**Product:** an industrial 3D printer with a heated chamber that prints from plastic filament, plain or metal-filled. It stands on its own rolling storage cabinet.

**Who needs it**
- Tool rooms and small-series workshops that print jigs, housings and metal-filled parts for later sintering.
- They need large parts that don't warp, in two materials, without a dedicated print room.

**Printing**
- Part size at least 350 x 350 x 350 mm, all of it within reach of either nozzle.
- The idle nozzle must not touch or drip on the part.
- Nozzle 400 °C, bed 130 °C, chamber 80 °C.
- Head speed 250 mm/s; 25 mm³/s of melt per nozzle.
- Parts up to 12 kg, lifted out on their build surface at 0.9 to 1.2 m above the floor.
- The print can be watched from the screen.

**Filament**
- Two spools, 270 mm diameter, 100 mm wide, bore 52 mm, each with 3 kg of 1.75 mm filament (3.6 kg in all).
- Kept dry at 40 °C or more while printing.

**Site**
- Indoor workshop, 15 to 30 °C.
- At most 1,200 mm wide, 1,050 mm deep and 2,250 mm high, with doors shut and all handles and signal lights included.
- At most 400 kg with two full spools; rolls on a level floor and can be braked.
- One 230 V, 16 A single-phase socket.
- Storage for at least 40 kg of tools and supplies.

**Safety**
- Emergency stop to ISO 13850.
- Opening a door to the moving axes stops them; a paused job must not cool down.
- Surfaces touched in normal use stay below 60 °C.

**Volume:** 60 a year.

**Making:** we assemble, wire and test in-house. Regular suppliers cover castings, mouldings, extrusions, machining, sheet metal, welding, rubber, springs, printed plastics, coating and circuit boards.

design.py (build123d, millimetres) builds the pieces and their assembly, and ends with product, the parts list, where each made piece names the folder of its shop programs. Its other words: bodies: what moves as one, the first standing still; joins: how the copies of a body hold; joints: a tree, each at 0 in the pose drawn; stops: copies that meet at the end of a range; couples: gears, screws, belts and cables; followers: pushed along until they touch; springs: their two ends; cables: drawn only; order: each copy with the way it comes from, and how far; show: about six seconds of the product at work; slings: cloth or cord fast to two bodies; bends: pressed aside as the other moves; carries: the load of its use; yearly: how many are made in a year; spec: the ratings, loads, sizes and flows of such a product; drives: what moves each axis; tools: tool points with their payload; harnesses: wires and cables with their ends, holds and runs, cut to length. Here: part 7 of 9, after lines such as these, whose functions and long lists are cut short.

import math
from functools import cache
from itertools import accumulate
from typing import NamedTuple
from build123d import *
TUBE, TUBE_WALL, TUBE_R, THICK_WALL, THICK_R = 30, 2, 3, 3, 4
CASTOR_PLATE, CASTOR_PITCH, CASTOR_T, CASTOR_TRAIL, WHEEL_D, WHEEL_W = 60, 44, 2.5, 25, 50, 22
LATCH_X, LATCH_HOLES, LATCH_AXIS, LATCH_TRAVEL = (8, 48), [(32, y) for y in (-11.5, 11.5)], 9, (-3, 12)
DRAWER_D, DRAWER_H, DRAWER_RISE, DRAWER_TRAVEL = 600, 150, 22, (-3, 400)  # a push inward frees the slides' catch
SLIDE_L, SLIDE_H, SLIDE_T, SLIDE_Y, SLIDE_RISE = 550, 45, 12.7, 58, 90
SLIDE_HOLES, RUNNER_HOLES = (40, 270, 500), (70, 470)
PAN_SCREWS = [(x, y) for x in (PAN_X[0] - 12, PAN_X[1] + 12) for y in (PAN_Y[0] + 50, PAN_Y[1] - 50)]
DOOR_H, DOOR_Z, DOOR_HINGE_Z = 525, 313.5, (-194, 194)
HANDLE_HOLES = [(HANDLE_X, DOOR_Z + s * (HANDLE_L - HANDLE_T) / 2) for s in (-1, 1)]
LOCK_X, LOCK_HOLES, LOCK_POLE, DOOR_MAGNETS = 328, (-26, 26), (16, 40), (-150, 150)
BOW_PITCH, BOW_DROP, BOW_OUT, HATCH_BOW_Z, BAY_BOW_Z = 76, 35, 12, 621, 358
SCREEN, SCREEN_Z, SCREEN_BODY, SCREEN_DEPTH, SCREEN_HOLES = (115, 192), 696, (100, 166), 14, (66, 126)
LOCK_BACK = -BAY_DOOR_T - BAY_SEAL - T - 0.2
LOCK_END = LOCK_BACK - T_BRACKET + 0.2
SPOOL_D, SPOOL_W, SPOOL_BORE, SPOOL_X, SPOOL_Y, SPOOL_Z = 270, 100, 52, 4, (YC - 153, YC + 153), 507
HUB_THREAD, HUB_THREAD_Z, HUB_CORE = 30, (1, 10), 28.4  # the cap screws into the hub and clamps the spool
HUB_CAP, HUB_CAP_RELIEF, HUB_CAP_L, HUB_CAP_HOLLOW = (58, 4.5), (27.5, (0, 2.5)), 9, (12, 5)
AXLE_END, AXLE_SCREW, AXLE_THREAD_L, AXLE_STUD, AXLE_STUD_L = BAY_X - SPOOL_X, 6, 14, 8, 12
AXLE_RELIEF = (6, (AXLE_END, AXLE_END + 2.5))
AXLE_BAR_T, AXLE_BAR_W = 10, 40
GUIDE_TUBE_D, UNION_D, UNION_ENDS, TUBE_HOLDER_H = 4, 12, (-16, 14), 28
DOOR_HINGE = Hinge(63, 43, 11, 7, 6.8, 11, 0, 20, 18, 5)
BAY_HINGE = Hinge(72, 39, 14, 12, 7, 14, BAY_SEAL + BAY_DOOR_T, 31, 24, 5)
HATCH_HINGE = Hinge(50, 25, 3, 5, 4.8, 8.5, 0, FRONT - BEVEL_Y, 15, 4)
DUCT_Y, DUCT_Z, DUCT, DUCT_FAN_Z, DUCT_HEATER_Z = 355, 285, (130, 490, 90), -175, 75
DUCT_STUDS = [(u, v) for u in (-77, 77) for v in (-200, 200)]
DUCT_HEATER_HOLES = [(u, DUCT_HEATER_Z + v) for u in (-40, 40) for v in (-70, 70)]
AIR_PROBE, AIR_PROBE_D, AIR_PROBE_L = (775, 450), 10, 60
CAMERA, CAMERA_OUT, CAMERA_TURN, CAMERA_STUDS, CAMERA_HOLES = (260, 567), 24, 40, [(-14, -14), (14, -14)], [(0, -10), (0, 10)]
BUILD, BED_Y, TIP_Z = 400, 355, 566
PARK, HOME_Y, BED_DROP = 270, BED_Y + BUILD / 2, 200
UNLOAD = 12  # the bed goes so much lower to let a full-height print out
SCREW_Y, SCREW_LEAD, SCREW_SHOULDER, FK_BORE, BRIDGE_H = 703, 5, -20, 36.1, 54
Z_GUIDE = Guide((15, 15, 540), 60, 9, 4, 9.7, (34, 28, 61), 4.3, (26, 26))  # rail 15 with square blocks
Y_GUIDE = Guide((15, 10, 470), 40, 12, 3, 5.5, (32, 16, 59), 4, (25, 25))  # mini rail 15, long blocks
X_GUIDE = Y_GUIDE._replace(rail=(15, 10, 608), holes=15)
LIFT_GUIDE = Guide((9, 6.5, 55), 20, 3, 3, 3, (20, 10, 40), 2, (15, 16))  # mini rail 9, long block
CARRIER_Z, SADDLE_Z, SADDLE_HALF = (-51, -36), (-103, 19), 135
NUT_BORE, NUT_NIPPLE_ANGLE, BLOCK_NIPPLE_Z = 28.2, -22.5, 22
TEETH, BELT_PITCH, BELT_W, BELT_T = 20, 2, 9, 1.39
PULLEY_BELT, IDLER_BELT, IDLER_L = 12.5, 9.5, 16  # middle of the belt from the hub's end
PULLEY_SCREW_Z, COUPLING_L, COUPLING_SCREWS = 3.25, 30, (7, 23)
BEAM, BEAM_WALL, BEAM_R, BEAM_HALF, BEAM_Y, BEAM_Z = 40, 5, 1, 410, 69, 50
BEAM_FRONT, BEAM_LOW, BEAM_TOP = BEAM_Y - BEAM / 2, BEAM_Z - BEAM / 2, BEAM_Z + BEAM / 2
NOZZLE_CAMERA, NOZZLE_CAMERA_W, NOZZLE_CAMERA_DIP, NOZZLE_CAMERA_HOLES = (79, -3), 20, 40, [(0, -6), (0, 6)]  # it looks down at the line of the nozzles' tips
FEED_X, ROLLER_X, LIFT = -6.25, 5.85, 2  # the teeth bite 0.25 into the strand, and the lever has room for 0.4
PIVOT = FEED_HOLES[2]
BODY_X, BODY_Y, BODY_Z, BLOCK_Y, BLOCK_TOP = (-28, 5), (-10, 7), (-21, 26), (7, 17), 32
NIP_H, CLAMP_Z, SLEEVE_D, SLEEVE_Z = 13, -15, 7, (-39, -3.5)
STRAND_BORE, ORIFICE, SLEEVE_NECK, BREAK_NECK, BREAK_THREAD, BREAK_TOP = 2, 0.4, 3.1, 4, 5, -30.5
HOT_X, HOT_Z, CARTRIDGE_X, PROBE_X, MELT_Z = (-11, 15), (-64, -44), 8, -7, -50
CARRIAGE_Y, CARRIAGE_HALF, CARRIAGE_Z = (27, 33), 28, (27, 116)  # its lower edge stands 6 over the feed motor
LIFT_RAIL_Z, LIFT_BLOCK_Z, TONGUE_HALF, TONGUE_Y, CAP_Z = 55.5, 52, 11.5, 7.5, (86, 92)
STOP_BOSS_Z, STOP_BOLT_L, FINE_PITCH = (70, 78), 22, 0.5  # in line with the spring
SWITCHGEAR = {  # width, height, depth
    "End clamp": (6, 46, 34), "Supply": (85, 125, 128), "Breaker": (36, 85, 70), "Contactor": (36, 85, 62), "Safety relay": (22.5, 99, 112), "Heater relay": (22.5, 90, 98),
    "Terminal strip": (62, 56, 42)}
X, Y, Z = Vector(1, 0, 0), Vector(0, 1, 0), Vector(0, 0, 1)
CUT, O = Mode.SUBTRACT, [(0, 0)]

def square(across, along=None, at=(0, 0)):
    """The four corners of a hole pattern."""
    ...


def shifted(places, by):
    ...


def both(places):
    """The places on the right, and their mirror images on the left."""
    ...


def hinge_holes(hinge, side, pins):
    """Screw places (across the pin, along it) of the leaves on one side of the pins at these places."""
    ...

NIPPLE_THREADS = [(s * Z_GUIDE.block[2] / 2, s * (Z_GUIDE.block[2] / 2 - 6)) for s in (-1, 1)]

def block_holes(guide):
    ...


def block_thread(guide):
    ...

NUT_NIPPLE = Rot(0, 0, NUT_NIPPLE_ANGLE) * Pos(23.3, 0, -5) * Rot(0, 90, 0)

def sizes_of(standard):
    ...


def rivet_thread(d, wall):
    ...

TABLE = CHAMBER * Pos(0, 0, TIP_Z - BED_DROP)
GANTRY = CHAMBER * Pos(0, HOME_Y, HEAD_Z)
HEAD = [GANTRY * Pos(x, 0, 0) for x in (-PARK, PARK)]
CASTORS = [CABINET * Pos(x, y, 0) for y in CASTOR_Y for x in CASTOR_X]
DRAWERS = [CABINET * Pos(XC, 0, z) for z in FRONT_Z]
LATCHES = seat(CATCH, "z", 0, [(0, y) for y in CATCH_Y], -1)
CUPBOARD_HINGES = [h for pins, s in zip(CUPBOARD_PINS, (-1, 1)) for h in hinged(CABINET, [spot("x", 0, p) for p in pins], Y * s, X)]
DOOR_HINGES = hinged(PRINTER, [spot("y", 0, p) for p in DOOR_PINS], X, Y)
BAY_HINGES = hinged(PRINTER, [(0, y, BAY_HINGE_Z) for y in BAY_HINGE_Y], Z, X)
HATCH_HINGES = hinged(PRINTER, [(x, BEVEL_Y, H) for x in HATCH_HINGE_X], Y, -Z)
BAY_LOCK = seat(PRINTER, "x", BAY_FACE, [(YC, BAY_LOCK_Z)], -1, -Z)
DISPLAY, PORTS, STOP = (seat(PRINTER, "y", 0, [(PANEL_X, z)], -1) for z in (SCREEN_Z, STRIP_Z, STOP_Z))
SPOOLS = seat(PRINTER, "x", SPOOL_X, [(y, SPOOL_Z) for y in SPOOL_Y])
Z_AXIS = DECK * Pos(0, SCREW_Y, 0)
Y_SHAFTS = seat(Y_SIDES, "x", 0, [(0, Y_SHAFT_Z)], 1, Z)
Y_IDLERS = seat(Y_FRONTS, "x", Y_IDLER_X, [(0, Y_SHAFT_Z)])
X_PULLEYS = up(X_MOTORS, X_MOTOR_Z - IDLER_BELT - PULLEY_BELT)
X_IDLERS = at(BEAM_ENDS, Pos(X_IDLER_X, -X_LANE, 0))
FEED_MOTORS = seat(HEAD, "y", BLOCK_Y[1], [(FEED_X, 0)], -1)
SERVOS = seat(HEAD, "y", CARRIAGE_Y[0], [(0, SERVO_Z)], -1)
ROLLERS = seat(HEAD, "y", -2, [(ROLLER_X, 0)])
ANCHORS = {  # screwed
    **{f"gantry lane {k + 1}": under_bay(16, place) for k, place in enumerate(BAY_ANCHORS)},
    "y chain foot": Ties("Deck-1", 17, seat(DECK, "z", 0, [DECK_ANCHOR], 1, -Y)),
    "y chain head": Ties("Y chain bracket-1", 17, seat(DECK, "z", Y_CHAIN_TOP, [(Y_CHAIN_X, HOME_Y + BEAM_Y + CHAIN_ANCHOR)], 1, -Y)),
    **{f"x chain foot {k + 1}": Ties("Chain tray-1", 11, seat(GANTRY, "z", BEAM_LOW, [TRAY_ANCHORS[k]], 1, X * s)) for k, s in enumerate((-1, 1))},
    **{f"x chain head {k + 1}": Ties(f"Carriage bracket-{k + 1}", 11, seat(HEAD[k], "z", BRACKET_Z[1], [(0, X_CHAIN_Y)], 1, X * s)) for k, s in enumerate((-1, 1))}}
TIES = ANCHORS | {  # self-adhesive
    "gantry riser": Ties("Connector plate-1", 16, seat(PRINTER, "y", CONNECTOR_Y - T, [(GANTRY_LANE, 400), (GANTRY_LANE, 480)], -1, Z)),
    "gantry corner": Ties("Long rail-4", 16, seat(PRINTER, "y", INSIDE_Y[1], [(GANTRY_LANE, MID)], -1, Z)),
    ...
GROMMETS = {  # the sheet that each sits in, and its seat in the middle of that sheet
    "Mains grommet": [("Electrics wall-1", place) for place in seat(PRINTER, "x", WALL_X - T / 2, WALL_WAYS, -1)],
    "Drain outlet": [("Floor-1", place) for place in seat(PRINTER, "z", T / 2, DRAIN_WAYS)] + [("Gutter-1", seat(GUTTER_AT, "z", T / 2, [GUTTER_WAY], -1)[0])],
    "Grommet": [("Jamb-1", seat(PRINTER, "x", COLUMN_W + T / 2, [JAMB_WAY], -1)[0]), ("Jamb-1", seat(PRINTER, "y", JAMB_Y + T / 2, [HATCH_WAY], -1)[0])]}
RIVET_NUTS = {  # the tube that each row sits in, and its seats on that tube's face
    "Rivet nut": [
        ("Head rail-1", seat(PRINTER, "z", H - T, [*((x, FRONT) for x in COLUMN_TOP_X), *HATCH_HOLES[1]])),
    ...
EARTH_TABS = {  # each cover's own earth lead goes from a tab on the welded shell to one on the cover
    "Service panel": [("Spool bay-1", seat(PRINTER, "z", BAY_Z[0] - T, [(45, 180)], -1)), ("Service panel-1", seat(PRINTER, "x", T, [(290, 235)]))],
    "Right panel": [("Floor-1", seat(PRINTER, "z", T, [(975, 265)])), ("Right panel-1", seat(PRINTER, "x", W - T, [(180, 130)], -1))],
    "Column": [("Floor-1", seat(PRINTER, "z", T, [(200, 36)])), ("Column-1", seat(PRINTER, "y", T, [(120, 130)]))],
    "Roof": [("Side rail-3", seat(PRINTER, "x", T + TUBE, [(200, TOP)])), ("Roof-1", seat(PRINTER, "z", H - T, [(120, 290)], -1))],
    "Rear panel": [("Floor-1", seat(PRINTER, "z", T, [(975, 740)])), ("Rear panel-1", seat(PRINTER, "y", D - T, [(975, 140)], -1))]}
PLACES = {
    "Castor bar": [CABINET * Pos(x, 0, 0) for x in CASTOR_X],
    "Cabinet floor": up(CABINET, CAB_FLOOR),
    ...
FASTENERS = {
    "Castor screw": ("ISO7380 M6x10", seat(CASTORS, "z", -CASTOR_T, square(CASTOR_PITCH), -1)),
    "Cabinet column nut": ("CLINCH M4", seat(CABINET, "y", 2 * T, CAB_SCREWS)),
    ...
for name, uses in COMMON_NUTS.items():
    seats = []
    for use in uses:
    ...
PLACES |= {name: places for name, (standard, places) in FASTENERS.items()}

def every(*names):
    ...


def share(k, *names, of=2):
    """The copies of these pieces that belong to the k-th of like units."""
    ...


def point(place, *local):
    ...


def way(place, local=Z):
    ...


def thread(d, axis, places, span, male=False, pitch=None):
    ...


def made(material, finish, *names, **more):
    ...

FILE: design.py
def bought(unit, finish, grams, material=None, **more):
    return {"bought": unit, "finish": finish, "grams": grams, **({"material": material} if material else {}), **more}


def leaves(names, hinge, unit, grams):
    seats = {1: 0, -1: -hinge.step}
    return {name: bought(unit, BLACK, grams, "zinc", **({} if hinge is HATCH_HINGE else {"threads": thread(hinge.screw, "y", hinge_holes(hinge, s, O), (seats[s], 1 - hinge.thick))}))
            for name, s in zip(names, seats)}


def guides(rail, slider, guide, unit, grams):
    ports = [each for span in NIPPLE_THREADS for each in thread(4, "x", [(0, BLOCK_NIPPLE_Z)], span)] * (guide is Z_GUIDE)
    return {rail: bought(unit, "steel", grams[0], "bearing steel 100Cr6"),
            slider: bought(unit, "steel", grams[1], "bearing steel 100Cr6", threads=thread(guide.screw, "z", block_holes(guide), block_thread(guide)) + ports)}


def motor(name, unit, grams, **more):
    return {name: bought(unit, BLACK, grams[0], "electrical steel M400-50A", **more), f"{name} shaft": bought(unit, "steel", grams[1], "steel C45")}


def barrel(d, span, male=True):
    return thread(d, "z", O, span, male, {16: 1, 22: 1.5}[d])


GREY, WHITE, BLACK, GLOSS = "#58595b paint", "#f4f4f2 paint", "#252526 plastic", "#1d1d1f plastic"
BRIGHT, ALU = "stainless steel", "aluminium"
TOWER_UNIT, CASTOR_UNIT, SLIDE_UNIT = "signal tower 24 V 3 W, three LED tiers on a pole", "swivel castor 50 with side brake, 150 kg, top plate", "ball-bearing drawer slide 45 x 550, push to open"
SCREW_UNIT, FK_UNIT, IDLER_UNIT = "ball screw 16 x 5 with flanged nut, for 100 C", "fixed bearing unit FK 12", "idler pulley GT2 20 teeth with ball bearings"
STOP_UNIT, SERVO_UNIT, LOCK_UNIT = "emergency stop button 22 mm, latching, twist to release", "micro servo 5 V 0.2 N m, metal gears", "cam lock 16 mm with detent"
ISOLATOR_UNIT, DUCT_UNIT, LATCH_UNIT = "rotary main switch 22 mm with detent", "slotted wiring duct 25 x 40 with lid", "magnetic push-to-open latch, 20 N"
NEMA17_THREADS = thread(3, "z", square(31), (0, -5.5))
PULLEY_THREAD = thread(3, "x", [(0, PULLEY_SCREW_Z)], (8, 2.5))
BREAK_SPAN = (SLEEVE_Z[0], SLEEVE_Z[0] + BREAK_THREAD)
COUPLING_THREADS = thread(4, "x", [(0, z) for z in COUPLING_SCREWS], (12.5, 4))

PIECES = {
    **made("mild steel S235", GREY, "Castor bar", "Cabinet post", "Cabinet long rail", "Cabinet side rail", "Post", "Long rail", "Side rail", "Head rail", "Foot rail", "Deck rail",
           "Service frame", "Deck bearer", "Eye plug"),
    **made("mild steel S235", "blackened steel", "Z plate", "Saddle"),
    **made("mild steel S235", GREY, "Axle bar", threads=thread(AXLE_STUD, "x", [(y, 0) for y in SPOOL_Y], (0, AXLE_BAR_T))),
    **made("steel DC01", GREY, "Cabinet floor", "Partition", "Shelf", "Cabinet left skin", "Cabinet right skin", "Cabinet rear skin", "Cabinet top", "Cabinet sill", "Column post",
           "Catch strip", "Cupboard door", "Drawer", "Drawer angle", "Floor", "Left skin", "Service panel", "Spool bay", "Bay end", "Electrics wall", "Pillar", "Jamb", "Reveal",
           "Sill", "Pan", "Roof", "Right panel", "Rear panel", "Heater guard", "Connector plate", "Gutter", "Gutter end"),
    **made("steel DC01", WHITE, "Cabinet column", "Column"),
    **made("steel DC01", "zinc steel", "Lock tongue", "Screen bracket", "Z motor bridge", "Y motor bracket", "Y idler bracket", "Y chain bracket", "X motor bracket", "X flag", "Y flag",
           "Tube arm", "Tube bracket"),
    **made("galvanised steel DX51D", "zinc steel", "Electrical plate"),
    **made("mild steel S235", "#1d1d1f paint", "Door frame"),
    **made("aluminium 5052-H32", "#404042 paint", "Hatch"),
    **made("aluminium 5052-H32", ALU, "Chain tray", "Carriage bracket", "Bed cover"),
    **made("acrylic", GLOSS, "Drawer front"),
    **made("acrylic", "#4a4a4c plastic", "Port strip"),
    **made("PC", "clear", "Bay door"),
    **made("PA12", "grey plastic", "Drip tray"),
    **made("silicone", "#b8452c rubber", "Bed insulation", "Ceiling insulation", "Heater insulation", "Rim seal"),  # closed-cell silicone sponge for 200 C
    **made("stainless spring steel 301", BRIGHT, "Wiper lip", flexible=True),
    **made("acetal (POM)", BLACK, "Spool hub", threads=thread(HUB_THREAD, "z", O, HUB_THREAD_Z)),
    **made("acetal (POM)", BLACK, "Hub cap", threads=thread(HUB_THREAD, "z", O, (HUB_CAP_RELIEF[1][1], HUB_CAP_L), True)),
    **made("stainless steel 304", BRIGHT, "Liner wall", "Liner floor", "Liner front", "Bellows guide", "Heater duct", "Heat shield", "Waste cup", "Shield post",
           "Lip keeper", "Belt keeper", "Lift hook", "Camera bracket", "Nozzle camera bracket"),
    **made("foam", "black rubber", "Side insulation", "Rear insulation", "Front insulation", "Floor insulation", "Pan insulation", "Left insulation",
           "Lamp insulation"),  # closed-cell EPDM insulating sheet for 150 C, free of fibre and self-extinguishing
    **made("aluminium tooling plate", ALU, "Z foot", "Bed arm", "Bed carrier", "Bed plate", "Deck"),
    **made("aluminium 6061-T6", ALU, "Y bearing block", "Bellows bar", "Riser", "Y belt clamp", "Beam", "Carriage", "X belt clamp", "Cooling block", "Extruder body", "Pinch lever",
           "Hub spacer", "Beam plug"),
    **made("stainless steel 303", BRIGHT, "Y shaft", "Lift cap", "Z bush"),
    **made("brass C360", "brass", "Lift cam", "Lever bush"),
    **made("stainless steel 304", BRIGHT, "Level spring", "Lift spring", "Pinch spring"),
    **made("free-cutting steel 11SMnPb30", "zinc steel", "Spool axle", threads=thread(AXLE_STUD, "z", O, (AXLE_RELIEF[1][1], AXLE_END + AXLE_STUD_L), True)),
    **made("case-hardening steel 16MnCr5", "blackened steel", "Feed wheel"),
    **made("titanium grade 5", BRIGHT, "Heat break", threads=thread(6, "z", O, (MELT_Z, HOT_Z[1] + 1), True) + thread(5, "z", O, BREAK_SPAN, True)),
    **made("copper", "nickel", "Cold sleeve", threads=thread(5, "z", O, BREAK_SPAN)),
    **made("copper", "nickel", "Heater block", threads=thread(6, "z", O, HOT_Z)),
    **made("tool steel H13", "blackened steel", "Nozzle", threads=thread(6, "z", O, (HOT_Z[0] + 1.5, MELT_Z), True)),
    **made("FR4", "green", "Controller"),

    "Door glass": bought("toughened glass 4 mm, dark tinted, cut and drilled to order", "#363638 plastic", 2660, "glass"),
    "Inner pane": bought("toughened glass 4 mm, cut to order", "clear", 1920, "glass"),
    "Build glass": bought("borosilicate build plate 430 x 430 x 4", "clear", 1650, "glass"),
    "Door gasket": bought("silicone lip seal 6 x 8, 40 Shore A, made up as a frame", "#3c3c3e rubber", 38, "silicone"),
    "Bay gasket": bought("silicone lip seal 6 x 3.5, 40 Shore A, made up as a frame", "#3c3c3e rubber", 15, "silicone"),
    **leaves(["Cupboard hinge", "Cupboard hinge leaf"], DOOR_HINGE, "surface hinge 63 x 86, rear fixing", 70),
    **leaves(["Door hinge", "Door hinge leaf"], DOOR_HINGE, "surface hinge 63 x 86, rear fixing, with pads for glass", 70),
    **leaves(["Bay hinge", "Bay hinge leaf"], BAY_HINGE, "offset torque hinge 72 x 78, 4 N m, rear fixing", 70),
    **leaves(["Hatch hinge", "Hatch hinge leaf"], HATCH_HINGE, "torque hinge 50 x 50, 2 N m", 35),
    "Push latch": bought(LATCH_UNIT, BLACK, 10),
    "Latch plunger": bought(LATCH_UNIT, BLACK, 5),
    "Drawer slide": bought(SLIDE_UNIT, "zinc steel", 380, "steel DC01"),
    "Drawer runner": bought(SLIDE_UNIT, "zinc steel", 250, "steel DC01", threads=thread(4, "x", [(y, 0) for y in RUNNER_HOLES], (SLIDE_T, 5))),
    "Castor plate": bought(CASTOR_UNIT, "blackened steel", 110, "steel DC01"),
    "Castor fork": bought(CASTOR_UNIT, "blackened steel", 90, "steel DC01"),
    "Castor wheel": bought(CASTOR_UNIT, BLACK, 50, "PA6"),
    "Foot": bought("conical machine foot 56 with rubber sole and locating hole, stud M10 x 44", "#161616 plastic", 90, "PA6-GF30", threads=thread(10, "z", O, (4, 44), True)),
    "Foot pin": bought("pin 10 x 15 for stud welding", GREY, 9, "mild steel S235"),
    "Deck shim": bought("laminated shim washer 5.5 x 12, peeled in steps of 0.05 from 4", BRIGHT, 1.4, "stainless steel 304"),
    "Door handle": bought("pull handle 200, polished, with pads for glass", "chrome", 140, "aluminium 6063-T6", threads=thread(5, "y", [(0, z - DOOR_Z) for x, z in HANDLE_HOLES], (0, -12))),
    "Bow handle": bought("bow handle 76", "chrome", 45, "zinc", threads=thread(4, "y", both([(BOW_PITCH / 2, 0)]), (0, -9))),
    "Door lock": bought("magnet door lock 24 V 3 W, 300 N, with two coded interlock contacts", "zinc steel", 220, "mild steel S235", threads=thread(4, "y", [(0, z) for z in LOCK_HOLES], (0, 9))),
    "Lock target": bought("armature plate 16 x 40 with coded transponder, the magnet door lock's actuator", "zinc steel", 22, "mild steel S235"),
    "Hatch switch": bought("magnetic safety switch 24 V, two contacts", BLACK, 8),
    "Cam lock": bought(LOCK_UNIT, "chrome", 14, "zinc", threads=barrel(16, (-1, LOCK_BACK + 0.1))),
    "Lock plug": bought(LOCK_UNIT, "chrome", 8, "zinc", threads=thread(4, "z", O, (LOCK_END, LOCK_BACK + 7))),
    "Panel nut": bought("panel nut M16 x 1", "nickel", 4, "brass C360", threads=barrel(16, (0, -3), False)),
    "Large panel nut": bought("panel nut M22 x 1.5", "nickel", 6, "brass C360", threads=barrel(22, (0, -3), False)),
    "Screen": bought("touchscreen 7 inch, 5 V 2.5 W", "#3b3c40 plastic", 280, threads=thread(3, "z", square(*SCREEN_HOLES), (-SCREEN_DEPTH, 6 - SCREEN_DEPTH))),
    "Power button": bought("push button 16 mm, 24 V, two contacts", "chrome", 16, "stainless steel 304", threads=barrel(16, (-1, -14))),
    "USB socket": bought("USB-A panel socket", BLACK, 10, threads=barrel(16, (-1, -14))),
    "Stop plate": bought("legend plate 60 for a 22 mm stop button", "#e6bd6a plastic", 6),
    "Stop body": bought(STOP_UNIT, "#d9962a plastic", 25, threads=barrel(22, (-2, -18))),
    "Stop button": bought(STOP_UNIT, "#d03637 plastic", 15),
    "Stop contacts": bought("contact block 2 NC, 24 V 3 A", BLACK, 30, threads=barrel(22, (0, -18), False)),
    "Isolator": bought(ISOLATOR_UNIT, "#e0b020 plastic", 25, threads=barrel(22, (-2, -16))),
    "Isolator knob": bought(ISOLATOR_UNIT, "#d03637 plastic", 12),
    "Isolator contacts": bought("switch block 2-pole 230 V 20 A", BLACK, 60, threads=barrel(22, (0, -18), False)),
    "Mains inlet": bought("C20 inlet with filter 230 V 16 A", BLACK, 110),
    "Network socket": bought("RJ45 panel coupler", BLACK, 15, threads=barrel(22, (-1, -14))),
    "Tower base": bought(TOWER_UNIT, BLACK, 170, threads=barrel(22, (-1, -10))),
    "Amber lens": bought(TOWER_UNIT, "#d8922a plastic", 50),
    "Red lens": bought(TOWER_UNIT, "#c43631 plastic", 50),
    "Green lens": bought(TOWER_UNIT, "#349a2d plastic", 50),
    "Lower tower ring": bought(TOWER_UNIT, "#9c3a24 plastic", 20),
    "Upper tower ring": bought(TOWER_UNIT, BLACK, 20),
    "Tower cap": bought(TOWER_UNIT, BLACK, 30),
    "Loft fan": bought("fan 80 mm 24 V 2 W", BLACK, 85),
    "Electrics fan": bought("fan 60 mm 24 V 1.5 W", BLACK, 40),
    "Board fan": bought("fan 40 mm 24 V 1 W", BLACK, 15),
    "Chamber fan": bought("all-metal fan 120 mm 230 V 18 W, for 100 C", "black paint", 650, "aluminium A380"),
    "Spool": bought("filament spool 270 x 100 with 3 kg of 1.75 strand", "#6a6a6c plastic", 3600, "PS"),
    "Bay heater": bought("PTC fan heater 230 V 150 W, class II, with thermistor and thermal fuse", BLACK, 230),
    "Feed sensor": bought("filament run-out and flow sensor 5 V", BLACK, 35),
    "Pump": bought("coolant pump with tank 24 V 10 W, 0.3 l/min at 0.8 bar, with level and flow switch", BLACK, 520),
    "Radiator": bought("aluminium radiator 80 mm, two push-in ports", "black paint", 150, "aluminium 3003-H14"),
    "Chamber heater": bought("finned air heater 230 V 700 W with thermistor and thermal fuse", ALU, 1320, "aluminium 6063-T6",
                             threads=thread(4, "z", shifted(DUCT_HEATER_HOLES, (0, -DUCT_HEATER_Z)), (0, -10))),
    "Air filter": bought("HEPA and carbon filter with fan 24 V 4 W, for 100 C", BRIGHT, 750, "stainless steel 304"),
    "Chamber lamp": bought("LED lamp bar 24 V 5 W, for 100 C", "white plastic", 110),
    "Camera": bought("camera 5 MP 5 V with 100 degree lens, in a heat-proof housing", BLACK, 20, threads=thread(3, "z", CAMERA_HOLES, (0, 6))),
    "Nozzle camera": bought("USB camera 20 x 20, 5 MP 5 V, with 150 degree close-focus lens", BLACK, 10, threads=thread(3, "z", NOZZLE_CAMERA_HOLES, (0, 6))),
    "Shield glass": bought("borosilicate glass 2 mm, cut to order", "clear", 39, "glass"),
    "Air probe": bought("air temperature sensor M10, with thermistor and 100 C limit thermostat", BRIGHT, 30, "stainless steel 304", threads=thread(AIR_PROBE_D, "z", O, (0, 12), True)),
    "Bed spacer": bought("spacer 7 x 4.3 x 8", BRIGHT, 1.5, "stainless steel 304"),
    "Bed cable clip": bought("cable clamp 9.5, stainless P-clip with silicone cushion", BRIGHT, 5, "stainless steel 304"),
    "Bed heater": bought("silicone heating pad 230 V 1000 W with thermistor and thermal fuse", "#c8501e rubber", 380, "silicone"),
    "Glass clip": bought("spring clip for 12 mm", BRIGHT, 3, "stainless spring steel 301", flexible=True),
    **guides("Z rail", "Z block", Z_GUIDE, "linear guide 15 x 540 with square blocks, for 100 C", (770, 180)),
    **guides("Y rail", "Y block", Y_GUIDE, "miniature linear guide 15 x 470", (490, 92)),
    **guides("X rail", "X block", X_GUIDE, "miniature linear guide 15 x 608", (640, 92)),
    **guides("Lift rail", "Lift block", LIFT_GUIDE, "miniature linear guide 9 x 55", (21, 26)),
    "Ball screw": bought(SCREW_UNIT, "steel", 850, "hardened shaft steel", threads=thread(12, "z", O, (SCREW_SHOULDER + 26, SCREW_SHOULDER + 36), True, 1)),
    "Ball nut": bought(SCREW_UNIT, "steel", 190, "bearing steel 100Cr6", threads=[{"male": False, "d": 6, "pitch": 1, "from": point(NUT_NIPPLE), "to": point(NUT_NIPPLE, 0, 0, -6)}]),
    **{name: bought(f"grease nipple M{d}", "zinc steel", d / 4, "mild steel S235", threads=thread(d, "z", O, (0, -4), True)) for name, d in (("Block nipple", 4), ("Nut nipple", 6))},
    "Screw circlip": bought("circlip DIN 471 for a shaft of 10", "blackened steel", 0.4, "spring steel", flexible=True),
    "Screw bearing": bought(FK_UNIT, "blackened steel", 200, "steel C45"),
    "Screw bearing sleeve": bought(FK_UNIT, "steel", 40, "bearing steel 100Cr6"),
    **{f"{name} {ring}": {"bought": f"BEARING {number}"} for name, number in [("Hub bearing", 6001), ("Foot bearing", 6000), ("Y bearing", 608), ("Pinch roller", 623)]
       for ring in ("inner", "outer")},
    **motor("Z motor", "stepper motor NEMA 23, 1.9 N m 2.8 A, with spring-set brake 24 V", (1460, 38)),
    **motor("Y motor", "stepper motor NEMA 23, 1.9 N m 2.8 A, two shaft ends", (1030, 46)),
    **motor("X motor", "stepper motor NEMA 17, 0.55 N m 2 A", (375, 5), threads=NEMA17_THREADS),
    **motor("Feed motor", "stepper motor NEMA 17, 0.45 N m 1.7 A", (280, 5), threads=NEMA17_THREADS),
    "Z coupling": bought("beam coupling 25 x 30, bores 10 and 8", ALU, 32, "aluminium 7075-T6", threads=COUPLING_THREADS),
    "Y coupling": bought("beam coupling 25 x 30, bores 8", ALU, 34, "aluminium 7075-T6", threads=COUPLING_THREADS),
    "Y pulley": bought("timing pulley GT2 20 teeth, bore 8", ALU, 6, "aluminium 6061-T6", threads=PULLEY_THREAD),
    "X pulley": bought("timing pulley GT2 20 teeth, bore 5", ALU, 7, "aluminium 6061-T6", threads=PULLEY_THREAD),
    "Idler": bought(IDLER_UNIT, ALU, 5, "aluminium 6061-T6"),
    "Idler sleeve": bought(IDLER_UNIT, "steel", 4, "bearing steel 100Cr6"),
    "Y belt": bought("timing belt GT2 9 x 1330", "black rubber", 18, "rubber"),
    "X belt": bought("timing belt GT2 9 x 1368", "black rubber", 18, "rubber"),
    "Buffer": bought("polyurethane buffer 16 x 14, 90 Shore A, stud M4", "black rubber", 5, "rubber PU", threads=thread(4, "z", O, (0, -8), True)),
    "Stop post": bought("spacer 10 x 5.3 x 17", BRIGHT, 7.5, "stainless steel 304"),
    "Stop sleeve": bought("polyurethane buffer sleeve 20 x 6 on a steel bush, 90 Shore A", "black rubber", 3.3, "rubber PU"),
    "Slot brush": bought("strip brush 590 x 26, stainless wire 0.06 on a flat back", BRIGHT, 110, "stainless spring steel 301", flexible=True),
    "Stop bolt": bought("stop bolt M5 x 0.5 with built-in switch, repeats to 0.01", BRIGHT, 3, "stainless steel 420", threads=thread(5, "z", O, (-3, -STOP_BOLT_L), True, FINE_PITCH)),
    "Stop bolt nut": bought("thin nut M5 x 0.5", BRIGHT, 0.5, "stainless steel 304", threads=thread(5, "z", O, (0, 2.5), False, FINE_PITCH)),
    "Home sensor": bought("flat proximity sensor 24 V, range 4, for 100 C", "#2a5db0 plastic", 6),
    **dict.fromkeys(["Front bellows", "Rear bellows"], bought("pleated cloth bellows cover 700 wide, 43 to 443 long, for 150 C", "#303032 fabric", 170, "fabric")),
    "Y chain": bought("one-piece band cable carrier 25 x 25", BLACK, 62, "PA6", flexible=True),
    "X chain": bought("one-piece band cable carrier 17 x 25", BLACK, 51, "PA6", flexible=True),
    "Lift servo": bought(SERVO_UNIT, BLACK, 12),
    "Servo output": bought(SERVO_UNIT, "steel", 1.9, "steel C45"),
    "Cartridge": bought("cartridge heater 6 x 20, 24 V 70 W, with mineral-insulated tail and glass-fibre leads", BRIGHT, 5, "stainless steel 304"),
    "Thermocouple": bought("thermocouple type K, M3, mineral-insulated, with glass-fibre leads", BRIGHT, 1.4, "stainless steel 304", threads=thread(3, "z", O, (0, -4), True)),
    "Tube fitting": bought("push-in fitting 4, M5", "nickel", 4, "brass C360", threads=thread(5, "z", O, (0, -4), True)),
    "Tube union": bought("bulkhead push-in union 4, M12 x 1", "nickel", 18, "brass C360", threads=thread(UNION_D, "z", O, (-1, UNION_ENDS[0] + 3), True, 1)),
    "Hose fitting": bought("push-in fitting 4, M5, stainless, for water", BRIGHT, 4, "stainless steel 316", threads=thread(5, "z", O, (0, -4), True)),
    "DIN rail": bought("DIN rail 35 x 7.5", "zinc steel", 110, "steel DC01"),
    "Supply": bought("power supply 230 V to 24 V 480 W, for DIN rail", ALU, 1500),
    "Breaker": bought("circuit breaker 2-pole 230 V 16 A with 30 mA residual-current trip", "light grey plastic", 220),
    "Contactor": bought("contactor 230 V 25 A, coil 24 V, with mirror contact", "light grey plastic", 210),
    "Safety relay": bought("safety relay 24 V, two channels, monitored reset", "yellow plastic", 190),
    "Heater relay": bought("solid-state relay 230 V 15 A with heat sink", BLACK, 240),
    "Terminal strip": bought("terminal strip 230 V for DIN rail, one way in and two out: four fuse blocks, three neutral blocks of which two are bridged, three earth blocks", "grey plastic", 120),
    "End clamp": bought("screw end clamp for DIN rail", "grey plastic", 8, "PA6"),
    "Tie saddle": bought("cable tie saddle 13 x 13 for M3, heat-stabilised", BLACK, 0.5, "PA6-GF30"),
    "Tie mount": bought("cable tie mount 13 x 13, self-adhesive", BLACK, 0.4, "PA6"),
    "Grommet": bought("grommet for a 12 hole in 1.5 sheet", "black rubber", 0.6, "rubber"),
    "Mains grommet": bought("grommet for a 16 hole in 1.5 sheet", "black rubber", 0.8, "rubber"),
    "Liner grommet": bought("silicone grommet for a 16 hole in 1 sheet", "#b8452c rubber", 0.7, "silicone"),
    "Cable gland": bought("cable gland M16 x 1.5 with silicone seal", "nickel", 28, "brass C360", threads=thread(16, "z", O, (-1, -7), True, 1.5)),
    "Gland nut": bought("lock nut M16 x 1.5", "nickel", 4, "brass C360", threads=thread(16, "z", O, (0, -3), False, 1.5)),
    **{name: bought(f"flush rivet nut M{d}", "zinc steel", grams, "cold-heading steel C10C", set=True, threads=thread(d, "z", O, rivet_thread(d, wall)))
       for name, d, wall, grams in (("Rivet nut", 4, TUBE_WALL, 1.2), ("Large rivet nut", 5, THICK_WALL, 1.6))},
    "Earth tab": bought("earth tab 6.3 for stud welding", "zinc steel", 0.7, "mild steel S235"),
    "Filler plug": bought("blind grommet for a 60 hole in 1.5 sheet", "black rubber", 7, "rubber"),
    "Drain outlet": bought("drain grommet with hose tail 6, for a 16 hole in 1.5 sheet", "black rubber", 2, "rubber EPDM"),
    **dict.fromkeys(["Lower duct", "Upper duct"], bought(DUCT_UNIT, "grey plastic", 85, "PVC")),
    "Duct lid": bought(DUCT_UNIT, "grey plastic", 25, "PVC"),
    "Computer": bought("single-board computer 5 V 10 W with wireless", "green plastic", 50),
    **{name: {"bought": standard} for name, (standard, places) in FASTENERS.items()},
}
for name in ("Service panel screw", "Electrics fan screw"):
    PIECES[name]["finish"] = "blackened steel"
for name in ("Z foot washer", "Hub washer", "Earth washer"):
    PIECES[name] |= {"material": "stainless steel 304", "finish": BRIGHT}
for name in ("Loft fan stud", "Board fan stud"):  # pressed in flush, and coated with their sheet
    PIECES[name]["finish"] = GREY

TWO, FOUR = range(2), range(4)
BODIES = {
    "frame": [],
    **{f"castor {k + 1}": share(k, "Castor fork", of=4) for k in FOUR},
    **{f"wheel {k + 1}": share(k, "Castor wheel", of=4) for k in FOUR},
    **{f"cupboard door {k + 1}": share(k, "Cupboard door", "Cupboard hinge leaf") + share(k + 2, "Cupboard hinge screw", of=4) for k in TWO},
    **{f"drawer {k + 1}": share(k, "Drawer", "Drawer angle", "Drawer front", "Drawer runner", "Runner screw") for k in TWO},
    **{f"latch {k + 1}": share(k, "Latch plunger") for k in TWO},
    "door": every("Door glass", "Door frame", "Inner pane", "Door handle", "Door hinge leaf", "Door screw", "Lock target", "Target screw"),
    "hatch": every("Hatch", "Hatch hinge leaf", "Hatch nut", "Hatch screw", "Hatch magnet") + ["Bow handle-1"],
    "bay door": every("Bay door", "Bay hinge leaf", "Bay handle screw", "Cam lock") + share(1, "Bay hinge screw") + ["Bow handle-2", "Panel nut-1"],
    "bay lock": every("Lock plug", "Lock tongue", "Tongue screw"),
    "stop button": every("Stop button"),
    "main switch": every("Isolator knob"),
    **{f"spool {k + 1}": share(k, "Spool", "Spool hub", "Hub cap", "Hub bearing outer") for k in TWO},
    "bed": every("Z block", "Saddle", "Bed arm", "Bed carrier", "Bed plate", "Bed heater", "Build glass", "Glass clip", "Level spring", "Level screw", "Level nut",
                 "Ball nut", "Ball nut screw", "Z block screw", "Saddle screw", "Bed insulation", "Block nipple", "Nut nipple",
                 "Bed cover", "Bed spacer", "Bed cover screw", "Bed cable clip", "Bed clip screw", "Z flag screw", "Z flag nut") + ["Earth washer-4", "Earth screw-2"],
    "z screw": every("Ball screw", "Screw bearing sleeve", "Screw lock nut", "Foot bearing inner", "Screw circlip", "Z coupling", "Z motor shaft") + every("Coupling screw")[:2],
    "y shaft": every("Y motor shaft", "Y coupling", "Y shaft", "Y bearing inner", "Y pulley", "Y pulley screw") + every("Coupling screw")[2:],
    **{f"idler {k + 1}": share(k, "Idler", of=4) for k in FOUR},
    "gantry": every("Y block", "Riser", "Riser screw", "Y belt clamp", "Y chain bracket", "Chain bracket screw", "Beam", "Beam screw", "X rail", "X rail screw",
                    "X motor bracket", "X motor", "X motor screw", "X belt", "Chain tray", "Tray screw", "X chain", "Front bellows", "Heat shield", "Shield post",
                    "Shield screw", "Beam plug", "Waste cup", "Cup screw", "Shield nut", "Wiper lip", "Lip keeper", "Lip screw", "Lip nut",
                    "Slot brush", "Brush screw", "Y flag", "Y flag screw", "Shield glass", "Nozzle camera", "Nozzle camera bracket")
    + share(0, "Idler sleeve", "Idler screw") + share(1, "Home sensor", "Sensor screw", "Camera screw") + share(2, "Stop post", "Stop sleeve", "Stop screw", of=3)
    + [c for k in (0, 2, 5) for c in share(k, "Chain screw", of=6)],
    **{f"x pulley {k + 1}": share(k, "X motor shaft", "X pulley", "X pulley screw") for k in TWO},

    **{f"carriage {k + 1}": share(k, "X block", "Carriage", "Carriage bracket", "Carriage screw", "X belt clamp", "X clamp screw", "Lift rail", "Lift rail screw", "Lift spring",
                                  "Lift servo", "Servo screw", "Belt keeper", "Keeper screw", "X flag", "Carriage bracket screw", "Stop bolt", "Stop bolt nut",
                                  "Spring guide screw") + share(2 * k + 1, "Chain screw", of=6) for k in TWO},
    **{f"cam {k + 1}": share(k, "Servo output", "Lift cam", "Cam screw") for k in TWO},
    **{f"head {k + 1}": share(k, "Lift block", "Lift block screw", "Lift cap", "Cap screw", "Cooling block", "Coolant plug", "Hose fitting", "Feed motor", "Feed motor screw",
                              "Extruder body", "Extruder screw", "Lever bush", "Tension rod", "Tension nut", "Pinch spring", "Tube fitting", "Heat break", "Hot end screw",
                              "Heater block", "Nozzle", "Cartridge", "Cartridge screw", "Thermocouple", "Cold sleeve", "Tension lock nut", "Lift hook", "Hook screw") for k in TWO},
    **{f"feed wheel {k + 1}": share(k, "Feed motor shaft", "Feed wheel", "Feed wheel screw") for k in TWO},
    **{f"lever {k + 1}": share(k, "Pinch lever", "Roller pin", "Pinch roller inner") for k in TWO},
    **{f"roller {k + 1}": share(k, "Pinch roller outer") for k in TWO},
}

FIRST_MOUNTS = accumulate((len(row.seats) for row in TIES.values()), initial=0)
MOUNTS = {name: every("Tie saddle", "Tie mount")[first:first + len(row.seats)] for (name, row), first in zip(TIES.items(), FIRST_MOUNTS)}
ANCHOR_SCREWS = {name: [screw] for name, screw in zip(ANCHORS, every("Anchor screw"))}
for name, row in TIES.items():
    next((copies for copies in BODIES.values() if row.on in copies), []).extend(MOUNTS[name] + ANCHOR_SCREWS.get(name, []))


def joined(how, some, others):
    """Each of some to one other, or, in order, to its own share of the others."""
    some, others = (every(c) if isinstance(c, str) else c for c in (some, others))
    count = max(len(some), len(others))
    return [[some[k * len(some) // count], others[k * len(others) // count], how] for k in range(count)]


def between_posts(rails, post, pairs):
    return [[rail, f"{post}-{n}", "weld"] for rail, pair in zip(rails, pairs) for n in pair]


TAB_SHEETS = [sheet for pair in EARTH_TABS.values() for sheet, seats in pair]
FRONTS, REARS, LEFTS, RIGHTS = (1, 2), (3, 4), (1, 3), (2, 4)
BELLOWS = every("Front bellows", "Rear bellows")
LOW_RAILS, TOP_RAILS = ([f"Cabinet side rail-{n}" for n in numbers] for numbers in ((1, 2, 5, 6), (3, 4)))
JOINS = [
    # Frames are MIG welded; skins are stitch welded to them from inside.
    *between_posts(every("Cabinet long rail"), "Cabinet post", [FRONTS, REARS] * 2),
    *between_posts(["Cabinet long rail-5"], "Cabinet side rail", [(3, 4)]),
    *between_posts(every("Cabinet side rail"), "Cabinet post", [LEFTS, RIGHTS] * 2),
    *between_posts(every("Cabinet side rail")[4:], "Cabinet long rail", [(1, 2)] * 2),
    *between_posts(every("Castor bar"), "Cabinet long rail", [(1, 2)] * 2),
    *joined("weld", every("Partition") + every("Cabinet long rail")[:2] + LOW_RAILS, "Cabinet floor"),
    *joined("weld", "Cabinet top", every("Cabinet long rail")[2:] + TOP_RAILS + every("Partition")),
    *joined("weld", "Column post", ["Cabinet long rail-1", "Cabinet long rail-3"]),
    *joined("weld", "Shelf", ["Partition-1", "Cabinet post-1", "Cabinet post-3"]),
    *between_posts(every("Cabinet left skin", "Cabinet right skin", "Cabinet rear skin"), "Cabinet post", [LEFTS, RIGHTS, REARS]),
    *joined("weld", "Cabinet sill", ["Cabinet long rail-1", "Cabinet long rail-3"]),
    *joined("weld", "Catch strip", "Cabinet left skin"),
    *joined("press", "Cabinet column nut", ["Cabinet left skin-1", "Column post-1"]), *joined("press", "Slide nut", "Partition"),
    *joined("weld", "Drawer angle", "Drawer"), *joined("glue", "Drawer front", "Drawer"),

    *between_posts(every("Long rail")[1:] + ["Head rail-1", "Foot rail-1"], "Post", [REARS, FRONTS, REARS, REARS, FRONTS, FRONTS]),
    *between_posts(every("Side rail", "Left skin"), "Post", [LEFTS, RIGHTS, LEFTS, RIGHTS, LEFTS]),
    *between_posts(["Long rail-1", "Foot rail-2"], "Side rail", [(1, 2)] * 2),
    *between_posts(every("Deck rail"), "Long rail", [(3, 4)] * 2),
    *joined("weld", "Deck bearer", ["Long rail-4", *every("Deck rail")]), *joined("weld", "Eye plug", "Post"), *joined("weld", "Foot pin", "Cabinet top"),
    *joined("weld", ["Foot rail-1", "Foot rail-2", "Long rail-1", "Long rail-2", "Side rail-1", "Side rail-2", "Sill-1", "Pillar-1", "Jamb-1"], "Floor"),
    *joined("weld", every("Service frame", "Spool bay"), "Left skin"), *joined("weld", every("Bay end", "Axle bar"), "Spool bay"),
    *joined("weld", "Electrics wall", ["Deck rail-1", "Long rail-1", "Foot rail-2"]),
    *joined("weld", "Connector plate", ["Post-3", "Long rail-2", "Long rail-4"]),
    *joined("weld", "Gutter", every("Gutter end", "Electrics wall")),  # its ends are welded tight, and a bead of sealant closes the seams along its rims
    *joined("weld", "Pillar", ["Post-2", "Jamb-1"]), *joined("weld", every("Reveal") + ["Long rail-3"], "Jamb"),
    *joined("press", "Floor nut", "Floor"), *joined("press", "Bay nut", "Spool bay"), *joined("press", "Loft fan stud", "Left skin"),
    *joined("press", "Plate standoff", "Electrics wall"), *joined("press", "Board standoff", "Electrical plate"), *joined("press", "Hatch nut", "Hatch"),
    *joined("glue", every("Door glass", "Inner pane"), "Door frame"), *joined("glue", "Door gasket", "Jamb"), *joined("glue", "Bay gasket", "Left skin"),
    *joined("glue", "Hatch magnet", "Hatch"), *joined("glue", "Door magnet", "Jamb"), *joined("press", "Board fan stud", "Service panel"),
    *joined("press", "Small bay nut", "Spool bay"), *joined("press", "Inlet nut", "Connector plate"), *joined("press", "Plate nut", "Electrical plate"),
    *(pair for name, rows in RIVET_NUTS.items() for pair in joined("stake", name, [rail for rail, seats in rows for place in seats])),
    *joined("weld", "Earth tab", TAB_SHEETS), *joined("snap", "Filler plug", "Roof"),
    *joined("press", "Hub bearing outer", "Spool hub"),
    *joined("rests", "Foot", "Cabinet top"),

    *joined("weld", every("Liner floor", "Liner front", "Bellows guide"), "Liner wall"),  # TIG; the guides are spot welded
    *joined("glue", "Reveal", "Liner front"),  # a bead of silicone, which seals the doorway
    *joined("press", every("Liner stud")[:-4], "Liner wall"), *joined("press", every("Liner stud")[-4:], "Liner front"),
    *joined("glue", every("Left insulation", "Side insulation", "Heater insulation", "Rear insulation"), "Liner wall"),
    *joined("glue", every("Lamp insulation", "Front insulation"), ["Foot rail-1"]),
    *joined("glue", "Floor insulation", "Floor"), *joined("glue", "Pan insulation", "Pan"), *joined("glue", every("Ceiling insulation", "Rim seal"), "Deck"),
    *joined("glue", "Bed heater", "Bed plate"), *joined("glue", "Bed insulation", "Bed heater"), *joined("glue", "Z pad", "Z foot"), *joined("press", "Z dowel", "Z plate"),
    *joined("rests", "Build glass", "Bed plate"), *joined("snap", "Glass clip", "Bed plate"),
    *joined("press", "Foot bearing outer", "Z foot"), *joined("snap", "Screw circlip", "Ball screw"),
    *joined("press", "Y bearing outer", "Y bearing block"), *joined("press", "Y bearing inner", "Y shaft"),
    *joined("press", "Idler nut", "Y idler bracket"), *joined("press", "Shield nut", "Heat shield"), *joined("glue", "Beam plug", "Beam"),
    *joined("glue", BELLOWS, "Bellows bar"), *joined("glue", BELLOWS, "Heat shield"),  # on stuck hook-and-loop tape, so that they peel off
    *joined("glue", "Shield glass", "Heat shield"),  # bedded in silicone
    *joined("press", "Roller pin", "Pinch lever"), *joined("press", "Pinch roller inner", "Roller pin"),
    *joined("glue", "Tension rod", "Extruder body"), *joined("glue", "Coolant plug", "Cooling block"),  # thread locker and sealant
    *joined("snap", every(*SWITCHGEAR)[3:], "DIN rail"), *joined("clamp", "End clamp", "DIN rail"), *joined("press", "Earth stud", "Electrics wall"),
    *(pair for name in TIES if name not in ANCHORS for pair in joined("glue", MOUNTS[name], [TIES[name].on])),
    *(pair for name, seats in GROMMETS.items() for pair in joined("snap", name, [sheet for sheet, place in seats])),
    *joined("snap", "Liner grommet", ["Liner wall-1", "Liner wall-1", "Liner front-1"]),
]


def joint(name, kind, on, place, local=(0, 0, 0), axis=Z, moves=None, **more):
    return {"name": name, "type": kind, "on": on, "moves": moves or name, "at": point(place, *local), "axis": way(place, axis), **more}


def door(name, places, hinge, **more):
    return joint(name, "hinge", "frame", places[0], (0, -hinge.pin, 0), range=[0, hinge.opens], **more)


X_TRAVEL, BED_LOWEST = PARK + BUILD / 2, BED_DROP - BUILD - UNLOAD
JOINTS = [
    joint("y axis", "slide", "frame", GANTRY, (0, BEAM_Y, BEAM_Z), Y, "gantry", range=[-BUILD, 0]),
    joint("x axis 1", "slide", "gantry", HEAD[0], (0, BEAM_FRONT, BEAM_Z), X, "carriage 1", range=[0, X_TRAVEL]),
    joint("x axis 2", "slide", "gantry", HEAD[1], (0, BEAM_FRONT, BEAM_Z), X, "carriage 2", range=[-X_TRAVEL, 0]),
    joint("z axis", "slide", "frame", TABLE, (0, SCREW_Y, CARRIER_Z[0]), Z, "bed", range=[BED_LOWEST, BED_DROP]),
    joint("z screw", "hinge", "frame", Z_AXIS),
    joint("y shaft", "hinge", "frame", Y_SHAFTS[0]),
    *(joint(f"idler {k + 1}", "hinge", "gantry", place, (0, 0, IDLER_BELT)) for k, place in enumerate(X_IDLERS)),
    *(joint(f"idler {k + 3}", "hinge", "frame", place, (0, 0, IDLER_BELT), Z * s) for k, (place, s) in enumerate(zip(Y_IDLERS, (1, -1)))),
    *(each for k, n in enumerate("12") for each in [
        joint(f"x pulley {n}", "hinge", "gantry", X_PULLEYS[k], (0, 0, PULLEY_BELT), -Z),
        joint(f"lift {n}", "slide", f"carriage {n}", HEAD[k], (0, CARRIAGE_Y[0], LIFT_BLOCK_Z), Z, f"head {n}", range=[0, LIFT]),
        joint(f"cam {n}", "hinge", f"carriage {n}", SERVOS[k], (0, 0, 14), range=[0, 180]),
        joint(f"feed {n}", "hinge", f"head {n}", FEED_MOTORS[k], (0, 0, BLOCK_Y[1]), -Z, f"feed wheel {n}"),
        joint(f"lever {n}", "hinge", f"head {n}", HEAD[k], (PIVOT[0], 0, PIVOT[1]), Y, range=[0, 5]),
        joint(f"roller {n}", "hinge", f"lever {n}", ROLLERS[k], (0, 0, 2)),
        joint(f"spool {n}", "hinge", "frame", SPOOLS[k], (0, 0, SPOOL_W / 2)),
        door(f"cupboard door {n}", CUPBOARD_HINGES[2 * k:], DOOR_HINGE, holds_by="hand"),  # shut, it clings to its latch
        joint(f"latch {n}", "slide", "frame", LATCHES[k], (LATCH_X[0], 0, LATCH_AXIS), -X, range=list(LATCH_TRAVEL), after={f"cupboard door {n}": 20},
              holds_by=[f"Push latch-{n}", f"Latch plunger-{n}"]),
        joint(f"drawer {n}", "slide", "frame", DRAWERS[k], (0, SLIDE_Y, SLIDE_RISE), -Y, range=list(DRAWER_TRAVEL), holds_by=share(2 * k, "Drawer slide", "Drawer runner", of=4))]),
    door("door", DOOR_HINGES, DOOR_HINGE, holds_by="hand"),  # shut, two magnets hold it, and during a print the lock as well
    door("hatch", HATCH_HINGES, HATCH_HINGE, holds_by=["Hatch hinge-1", "Hatch hinge leaf-1"]),
    door("bay door", BAY_HINGES, BAY_HINGE, holds_by=["Bay hinge-1", "Bay hinge leaf-1"], after={"bay lock": 90}),
    joint("bay lock", "hinge", "bay door", BAY_LOCK[0], range=[0, 90], holds_by=["Cam lock-1", "Lock plug-1"]),
    joint("stop button", "slide", "frame", STOP[0], (0, 0, 10), -Z, range=[0, 4], holds_by=["Stop body-1", "Stop button-1"]),
    joint("main switch", "hinge", "frame", PLACES["Isolator"][0], range=[0, 90], holds_by=["Isolator-1", "Isolator knob-1"]),
    *(joint(f"castor {k + 1}", "hinge", "frame", CASTORS[k], (0, 0, -8)) for k in FOUR),
    *(joint(f"wheel {k + 1}", "hinge", f"castor {k + 1}", PLACES["Castor wheel"][k], axis=X) for k in FOUR),
]

DEGREES_A_MM = 360 / (TEETH * BELT_PITCH)
COUPLES = [
    {"follows": "z screw", "drive": "z axis", "ratio": -360 / SCREW_LEAD, "between": ["Ball screw-1", "Ball nut-1"], "unit": True},
    {"follows": "y shaft", "drive": "y axis", "ratio": -DEGREES_A_MM, "between": ["Y pulley-1", "Y belt clamp-2"], "belt": "Y belt-1"},
    *({"follows": f"x pulley {n}", "drive": f"x axis {n}", "ratio": s * DEGREES_A_MM, "between": [f"X pulley-{n}", f"X belt clamp-{n}"], "belt": f"X belt-{n}"}
      for n, s in ((1, 1), (2, -1))),
    *({"follows": f"idler {n}", "drive": f"x pulley {n}", "between": [f"Idler-{n}", f"X pulley-{n}"], "belt": f"X belt-{n}"} for n in (1, 2)),
    *({"follows": f"idler {n + 2}", "drive": "y shaft", "between": [f"Idler-{n + 2}", f"Y pulley-{n}"], "belt": f"Y belt-{n}"} for n in (1, 2)),
]

# Rated: the motor's torque at working speed, through a pitch radius of 6.37 or a lead of 5 at 90%.
DRIVES = [
    {"joint": "y axis", "by": ["Y motor-1", "Y motor shaft-1"], "rated": 140, "peak": 290, "speed": 300, "brake": False},
    {"joint": "z axis", "by": ["Z motor-1", "Z motor shaft-1"], "rated": 1000, "peak": 2100, "speed": 25, "brake": True},
    *(each for n in (1, 2) for each in [
        {"joint": f"x axis {n}", "by": [f"X motor-{n}", f"X motor shaft-{n}"], "rated": 47, "peak": 85, "speed": 300, "brake": False},
        {"joint": f"feed {n}", "by": [f"Feed motor-{n}", f"Feed motor shaft-{n}"], "rated": 0.35, "peak": 0.45, "speed": 340, "brake": False},
        {"joint": f"cam {n}", "by": [f"Lift servo-{n}", f"Servo output-{n}"], "rated": 0.1, "peak": 0.2, "speed": 500, "brake": False}]),
]


def put(copies, source=None, travel=None):
    copies = every(copies) if isinstance(copies, str) and copies in PLACES else [copies] if isinstance(copies, str) else copies
    return [{"put": copies, **({"from": [round(v, 6) + 0.0 for v in source], "travel": travel} if source else {})}]


def singly(copies, source, travel):
    return [step for copy in copies for step in put([copy], source, travel)]


def group(name, *steps):
    return [{"group": name, "steps": [step for some in steps for step in some]}]


def fix(*sets, reach=0):
    """Standard parts go in along their own axes, from so far at least; studs and standoffs are pushed through from behind."""
    steps = []
    for copies in sets:
        ways = {}
        for copy in every(copies) if isinstance(copies, str) else copies:
            name, number = copy.rsplit("-", 1)
            kind, d, length = sizes_of(FASTENERS[name][0])
            source = way(PLACES[name][int(number) - 1], -Z if kind in ("STUD", "STANDOFF") else Z)
            travel = {"CLINCH": 3, "ISO4032": 14, "ISO7040": 10, "ISO4035": 24, "DIN466": 20, "DIN7349": 17, "DIN6798": 3}.get(kind, length + 1)
            ways.setdefault((tuple(source), max(travel, reach)), []).append(copy)
        steps += [step for (source, travel), some in ways.items() for step in put(some, Vector(source), travel)]
    return steps


def stick(*copies):
    """The tie mounts that these pieces carry."""
    rows = [name for name, row in TIES.items() if row.on in copies]
    mounts = [step for name in rows for copy, place in zip(MOUNTS[name], TIES[name].seats) for step in put(copy, Vector(way(place)), 6)]
    return mounts + fix(*(ANCHOR_SCREWS[name] for name in rows if name in ANCHORS))


def tabs(*copies):
    """The earth tabs that are welded on these pieces."""
    return [step for tab, sheet, place in zip(every("Earth tab"), TAB_SHEETS, PLACES["Earth tab"]) if sheet in copies for step in put(tab, Vector(way(place)), 5)]


def dressed(copy, hardware, source=None, travel=None):
    """A sheet gets its clinch nuts, studs and earth tabs on the bench, and then goes in."""
    return group(copy.lower(), put(copy), fix(*hardware), tabs(copy)) + put(f"@{copy.lower()}", source, travel)


def wound(*names):
    return [{"put": [copy], "in_place": "wound"} for copy in every(*names)]


def cabinet_steps():
    return [
        *group("cabinet frame", put("Castor bar"), put(every("Cabinet long rail")[:2], Z, 40), put("Cabinet post", Z, 40), put(LOW_RAILS, Z, 760),
               put("Cabinet floor", Z, 760), *(dressed(f"Partition-{k + 1}", [share(k, "Slide nut")], Z, 760) for k in TWO), put("Shelf", -X, 320),
               singly(every("Cabinet long rail")[2:] + TOP_RAILS, Z, 40), dressed("Column post-1", [share(1, "Cabinet column nut")], -Y, 60),
               group("cabinet left side", put("Cabinet left skin"), fix(share(0, "Cabinet column nut")), put("Catch strip", X, 10)), put("@cabinet left side", -X, 60),
               put("Cabinet right skin", -Y, 860), put("Cabinet rear skin", Y, 10), put("Cabinet sill", -Y, 60), put("Cabinet top", Z, 10), put("Foot pin", Z, 10)),
        *put("@cabinet frame"), *({"put": share(k, "Push latch", "Latch plunger"), "path": [[0, 0, -10], [-60, 0, 0]]} for k in TWO), *fix("Latch screw", reach=20),
        *(step for k in FOUR for step in put(share(k, "Castor plate", "Castor fork", "Castor wheel", of=4), -Z, 20)),
        *({"put": [copy for copy, (u, v) in zip(every("Castor screw"), 4 * square(CASTOR_PITCH)) if u * side > 0], "path": [[0, 0, -20], [side * 15, 0, 0], [0, 0, -70]]} for side in (-1, 1)),
        *(step for k in FOUR for step in put(share(k, "Drawer slide", "Drawer runner", of=4), -Y, 620)), *fix("Slide screw", reach=30),
        *(step for k in TWO for step in [
            *group(f"drawer {k + 1}", put(share(k, "Drawer")), put(share(k, "Drawer angle"), Z, DRAWER_H)), *put(f"@drawer {k + 1}", -Y, 620),
            *({"put": share(2 * k + side, "Runner screw", of=4), "path": [[x, 0, 0], [0, 0, 110], [0, -620, 0]]} for side, x in enumerate((20, -20))),
            *group(f"cupboard door {k + 1}", put(share(k, "Cupboard door")), *(put(share(j, "Cupboard hinge", "Cupboard hinge leaf", of=4), -X, 20) for j in (2 * k, 2 * k + 1)),
                   fix(share(k + 2, "Cupboard hinge screw", of=4))),
            *put(f"@cupboard door {k + 1}", -X, 20), *fix(share(k, "Cupboard hinge screw", of=4), reach=80)]),
        *put("Drawer front", -Y, 20), *put("Cabinet column", -Y, 10), *fix("Cabinet column screw")]


def shell_steps():
    return [
        *group("left side", put("Left skin"), fix("Loft fan stud"), put("Service frame", X, 10), dressed("Spool bay-1", ["Bay nut", "Small bay nut"], X, 10),
               put(["Bay end-1"], -Y, 10), put(["Bay end-2"], Y, 10), put("Axle bar", X, 10)),
        *group("doorway", put("Jamb"), singly(every("Reveal"), Y, 80)),
        *group("shell", put("Floor"), fix("Floor nut"), tabs("Floor-1"), put("Post", Z, 40), singly(["Side rail-1", "Side rail-2", "Foot rail-1", "Foot rail-2", "Long rail-1", "Long rail-2"], Z, 860),
               singly(["Long rail-3", "Long rail-4", "Deck rail-1", "Deck rail-2", "Deck bearer-1"], Z, 300), dressed("Electrics wall-1", ["Plate standoff", "Earth stud"], Z, 840),
               singly(["Side rail-3", "Side rail-4", "Long rail-5", "Head rail-1"], Z, 40), tabs("Side rail-3"), put("@left side", -X, 150), put("@doorway", -Y, 100),
               group("gutter", put("Gutter"), put("Gutter end-1", -Y, 10), put("Gutter end-2", Y, 10)), put("@gutter", Z, 300), dressed("Connector plate-1", ["Inlet nut"], Y, 30),
               put("Pillar", -Y, 80), put("Sill", -Y, 20), put("Eye plug", Z, 20),
               *(put([copy for copy, place in zip(every(name), PLACES[name]) if Vector(way(place)) == out], out, 12)
                 for name, outs in (("Rivet nut", (X, Y, -Y, Z)), ("Large rivet nut", (Z,))) for out in outs),
               put("Foot", -Z, 50), fix(every("Foot nut")[1::2]),
               [{"put": [nut], "path": [[0, 0, 100], [0, y, 0], [-120, 0, 0]]} for nut, y in zip(every("Foot nut")[::2], (200, -200))],
               group("pan", put("Pan"), put("Pan insulation", Z, 20)), put("@pan", -Z, 20), fix(every("Pan screw")[:len(PAN_SCREWS)])),
        *put("@shell", Z, 100), *(step for name in GROMMETS for copy, place in zip(every(name), PLACES[name]) for step in put(copy, Vector(way(place)), 5)),
        {"put": MOUNTS["lan rail"], "path": [[25, 0, 0], [0, 0, 100], [-100, 0, 0]]}, {"put": MOUNTS["lan floor"], "path": [[0, 0, 100], [-120, 0, 0]]},
        {"put": MOUNTS["gantry riser"] + MOUNTS["motor riser"], "path": [[0, -45, 0], [0, 0, 480]]}, {"put": MOUNTS["drain skin"] + MOUNTS["gutter skin"], "path": [[40, 0, 0], [0, 0, 740]]},
        *stick("Post-1", "Long rail-3", "Long rail-4", "Side rail-2", "Electrics wall-1", "Spool bay-1", "Bay end-1"),
        *put("Cable gland-2", -Z, 12), {"put": ["Gland nut-2"], "path": [[0, 0, 30], [-120, 0, 0]]},
        *put("Door lock", Y, 30), *fix("Door lock screw", "Door magnet"), *put("Door gasket", -Y, 20), *put("Hatch switch", -Y, 20), *fix("Hatch switch screw", "Hatch switch nut"),
        *group("door", put("Door frame"), put("Door glass", -Y, 10), put("Inner pane", Y, 10), put("Door handle", -Y, 10),
               *(put(share(k, "Door hinge", "Door hinge leaf"), -Y, 10) for k in TWO), put("Lock target", Y, 10), fix("Door screw", "Target screw")),
        *put("@door", -Y, 30), *fix("Pillar hinge screw")]


def chamber_steps():
    inward, duct_nuts = (X, -X), every("Liner nut")[:2 * len(DUCT_STUDS)]
    return [
        *put(every("Lamp insulation", "Front insulation"), Y, 30), *put("Floor insulation", Z, 860),
        *(step for k in TWO for step in group(f"heater {k + 1}", put(share(k, "Heater duct")), put(share(k, "Chamber fan", "Chamber heater"), -inward[k], 70),
                                              fix(share(k, "Chamber fan screw"), share(k, "Chamber fan nut"), share(k, "Chamber heater screw")))),
        *group("liner", put("Liner wall"), put("Liner floor", -Z, 10), put("Liner front", -Y, 10), put("Bellows guide", Z, 40), fix("Liner stud"),
               group("camera", put("Camera bracket"), put("Camera", Z, 10), fix(share(0, "Camera screw"))),
               put("@camera", Y, 20), put("Air filter", -Y, 20), put("Chamber lamp", Y, 20), fix(every("Liner nut")[len(duct_nuts):], reach=80),
               *(put(copy, out, 5) for copy, out in zip(every("Liner grommet"), (-X, X, -Y))), put("Cable gland-1", X, 12), put("Gland nut-1", -X, 10),
               *(put(share(k, "Heater insulation"), -inward[k], 10) for k in TWO), put("Left insulation", -X, 30), put("Side insulation", X, 30)),
        {"put": ["@liner"], "path": [[0, 5, 0], [0, 0, 860]]}, *fix("Liner screw"),  # it goes down with 5 all round, and then forward
        *put("Rear insulation", Y, 70), *stick("Long rail-2"), *put("Air probe", Y, 120), *fix("Air probe nut", reach=AIR_PROBE_L + 5),
        *({"put": [f"@heater {k + 1}"], "path": [list(inward[k] * 45), [0, 0, 800]]} for k in TWO), *fix(duct_nuts, reach=80),
        *group("bed carriage", put("Bed carrier"), put("Bed arm", -Z, 10), put("Saddle", Y, 10), fix("Saddle screw", "Z flag nut", "Z flag screw"),
               put(every("Ball screw", "Ball nut"), -Z, 360), fix("Ball nut screw"), put("Level spring", Z, 10),
               group("bed", put("Bed plate"), put("Bed heater", -Z, 10), put("Bed insulation", -Z, 10), put("Bed spacer", -Z, 10), put("Bed cover", -Z, 10),
                     fix("Bed cover screw", "Level screw", ["Earth washer-4"], ["Earth screw-2"])),
               put("Bed cable clip", Z, 10), fix("Bed clip screw"), put("@bed", Z, 70), fix("Level nut"), put("Build glass", Z, 10),
               put(share(0, "Glass clip"), -Y, 15), put(share(1, "Glass clip"), Y, 15)),
        *group("z axis", put("Z plate"), fix("Z dowel"), put("Z foot", -Z, 10), fix("Z base screw"), put(every("Foot bearing inner", "Foot bearing outer"), Z, 15), put("Z pad", Z, 10),
               put("Z rail", -Y, 20), fix("Z rail screw"), singly(every("Z block"), Z, 400), put(["Home sensor-1"], -Y, 10),
               fix(share(0, "Sensor screw", of=4)), put("@bed carriage", Z, 600), fix("Z block screw"), put("Screw circlip", -Z, 10),
               put(every("Block nipple")[::2], -Z, 6), put(every("Block nipple")[1::2], Z, 6), put("Nut nipple", Vector(way(NUT_NIPPLE)), 6)),
        *put("@z axis", Z, 860), *put("Z bush", Z, 20), *fix("Z foot washer", "Z foot screw")]
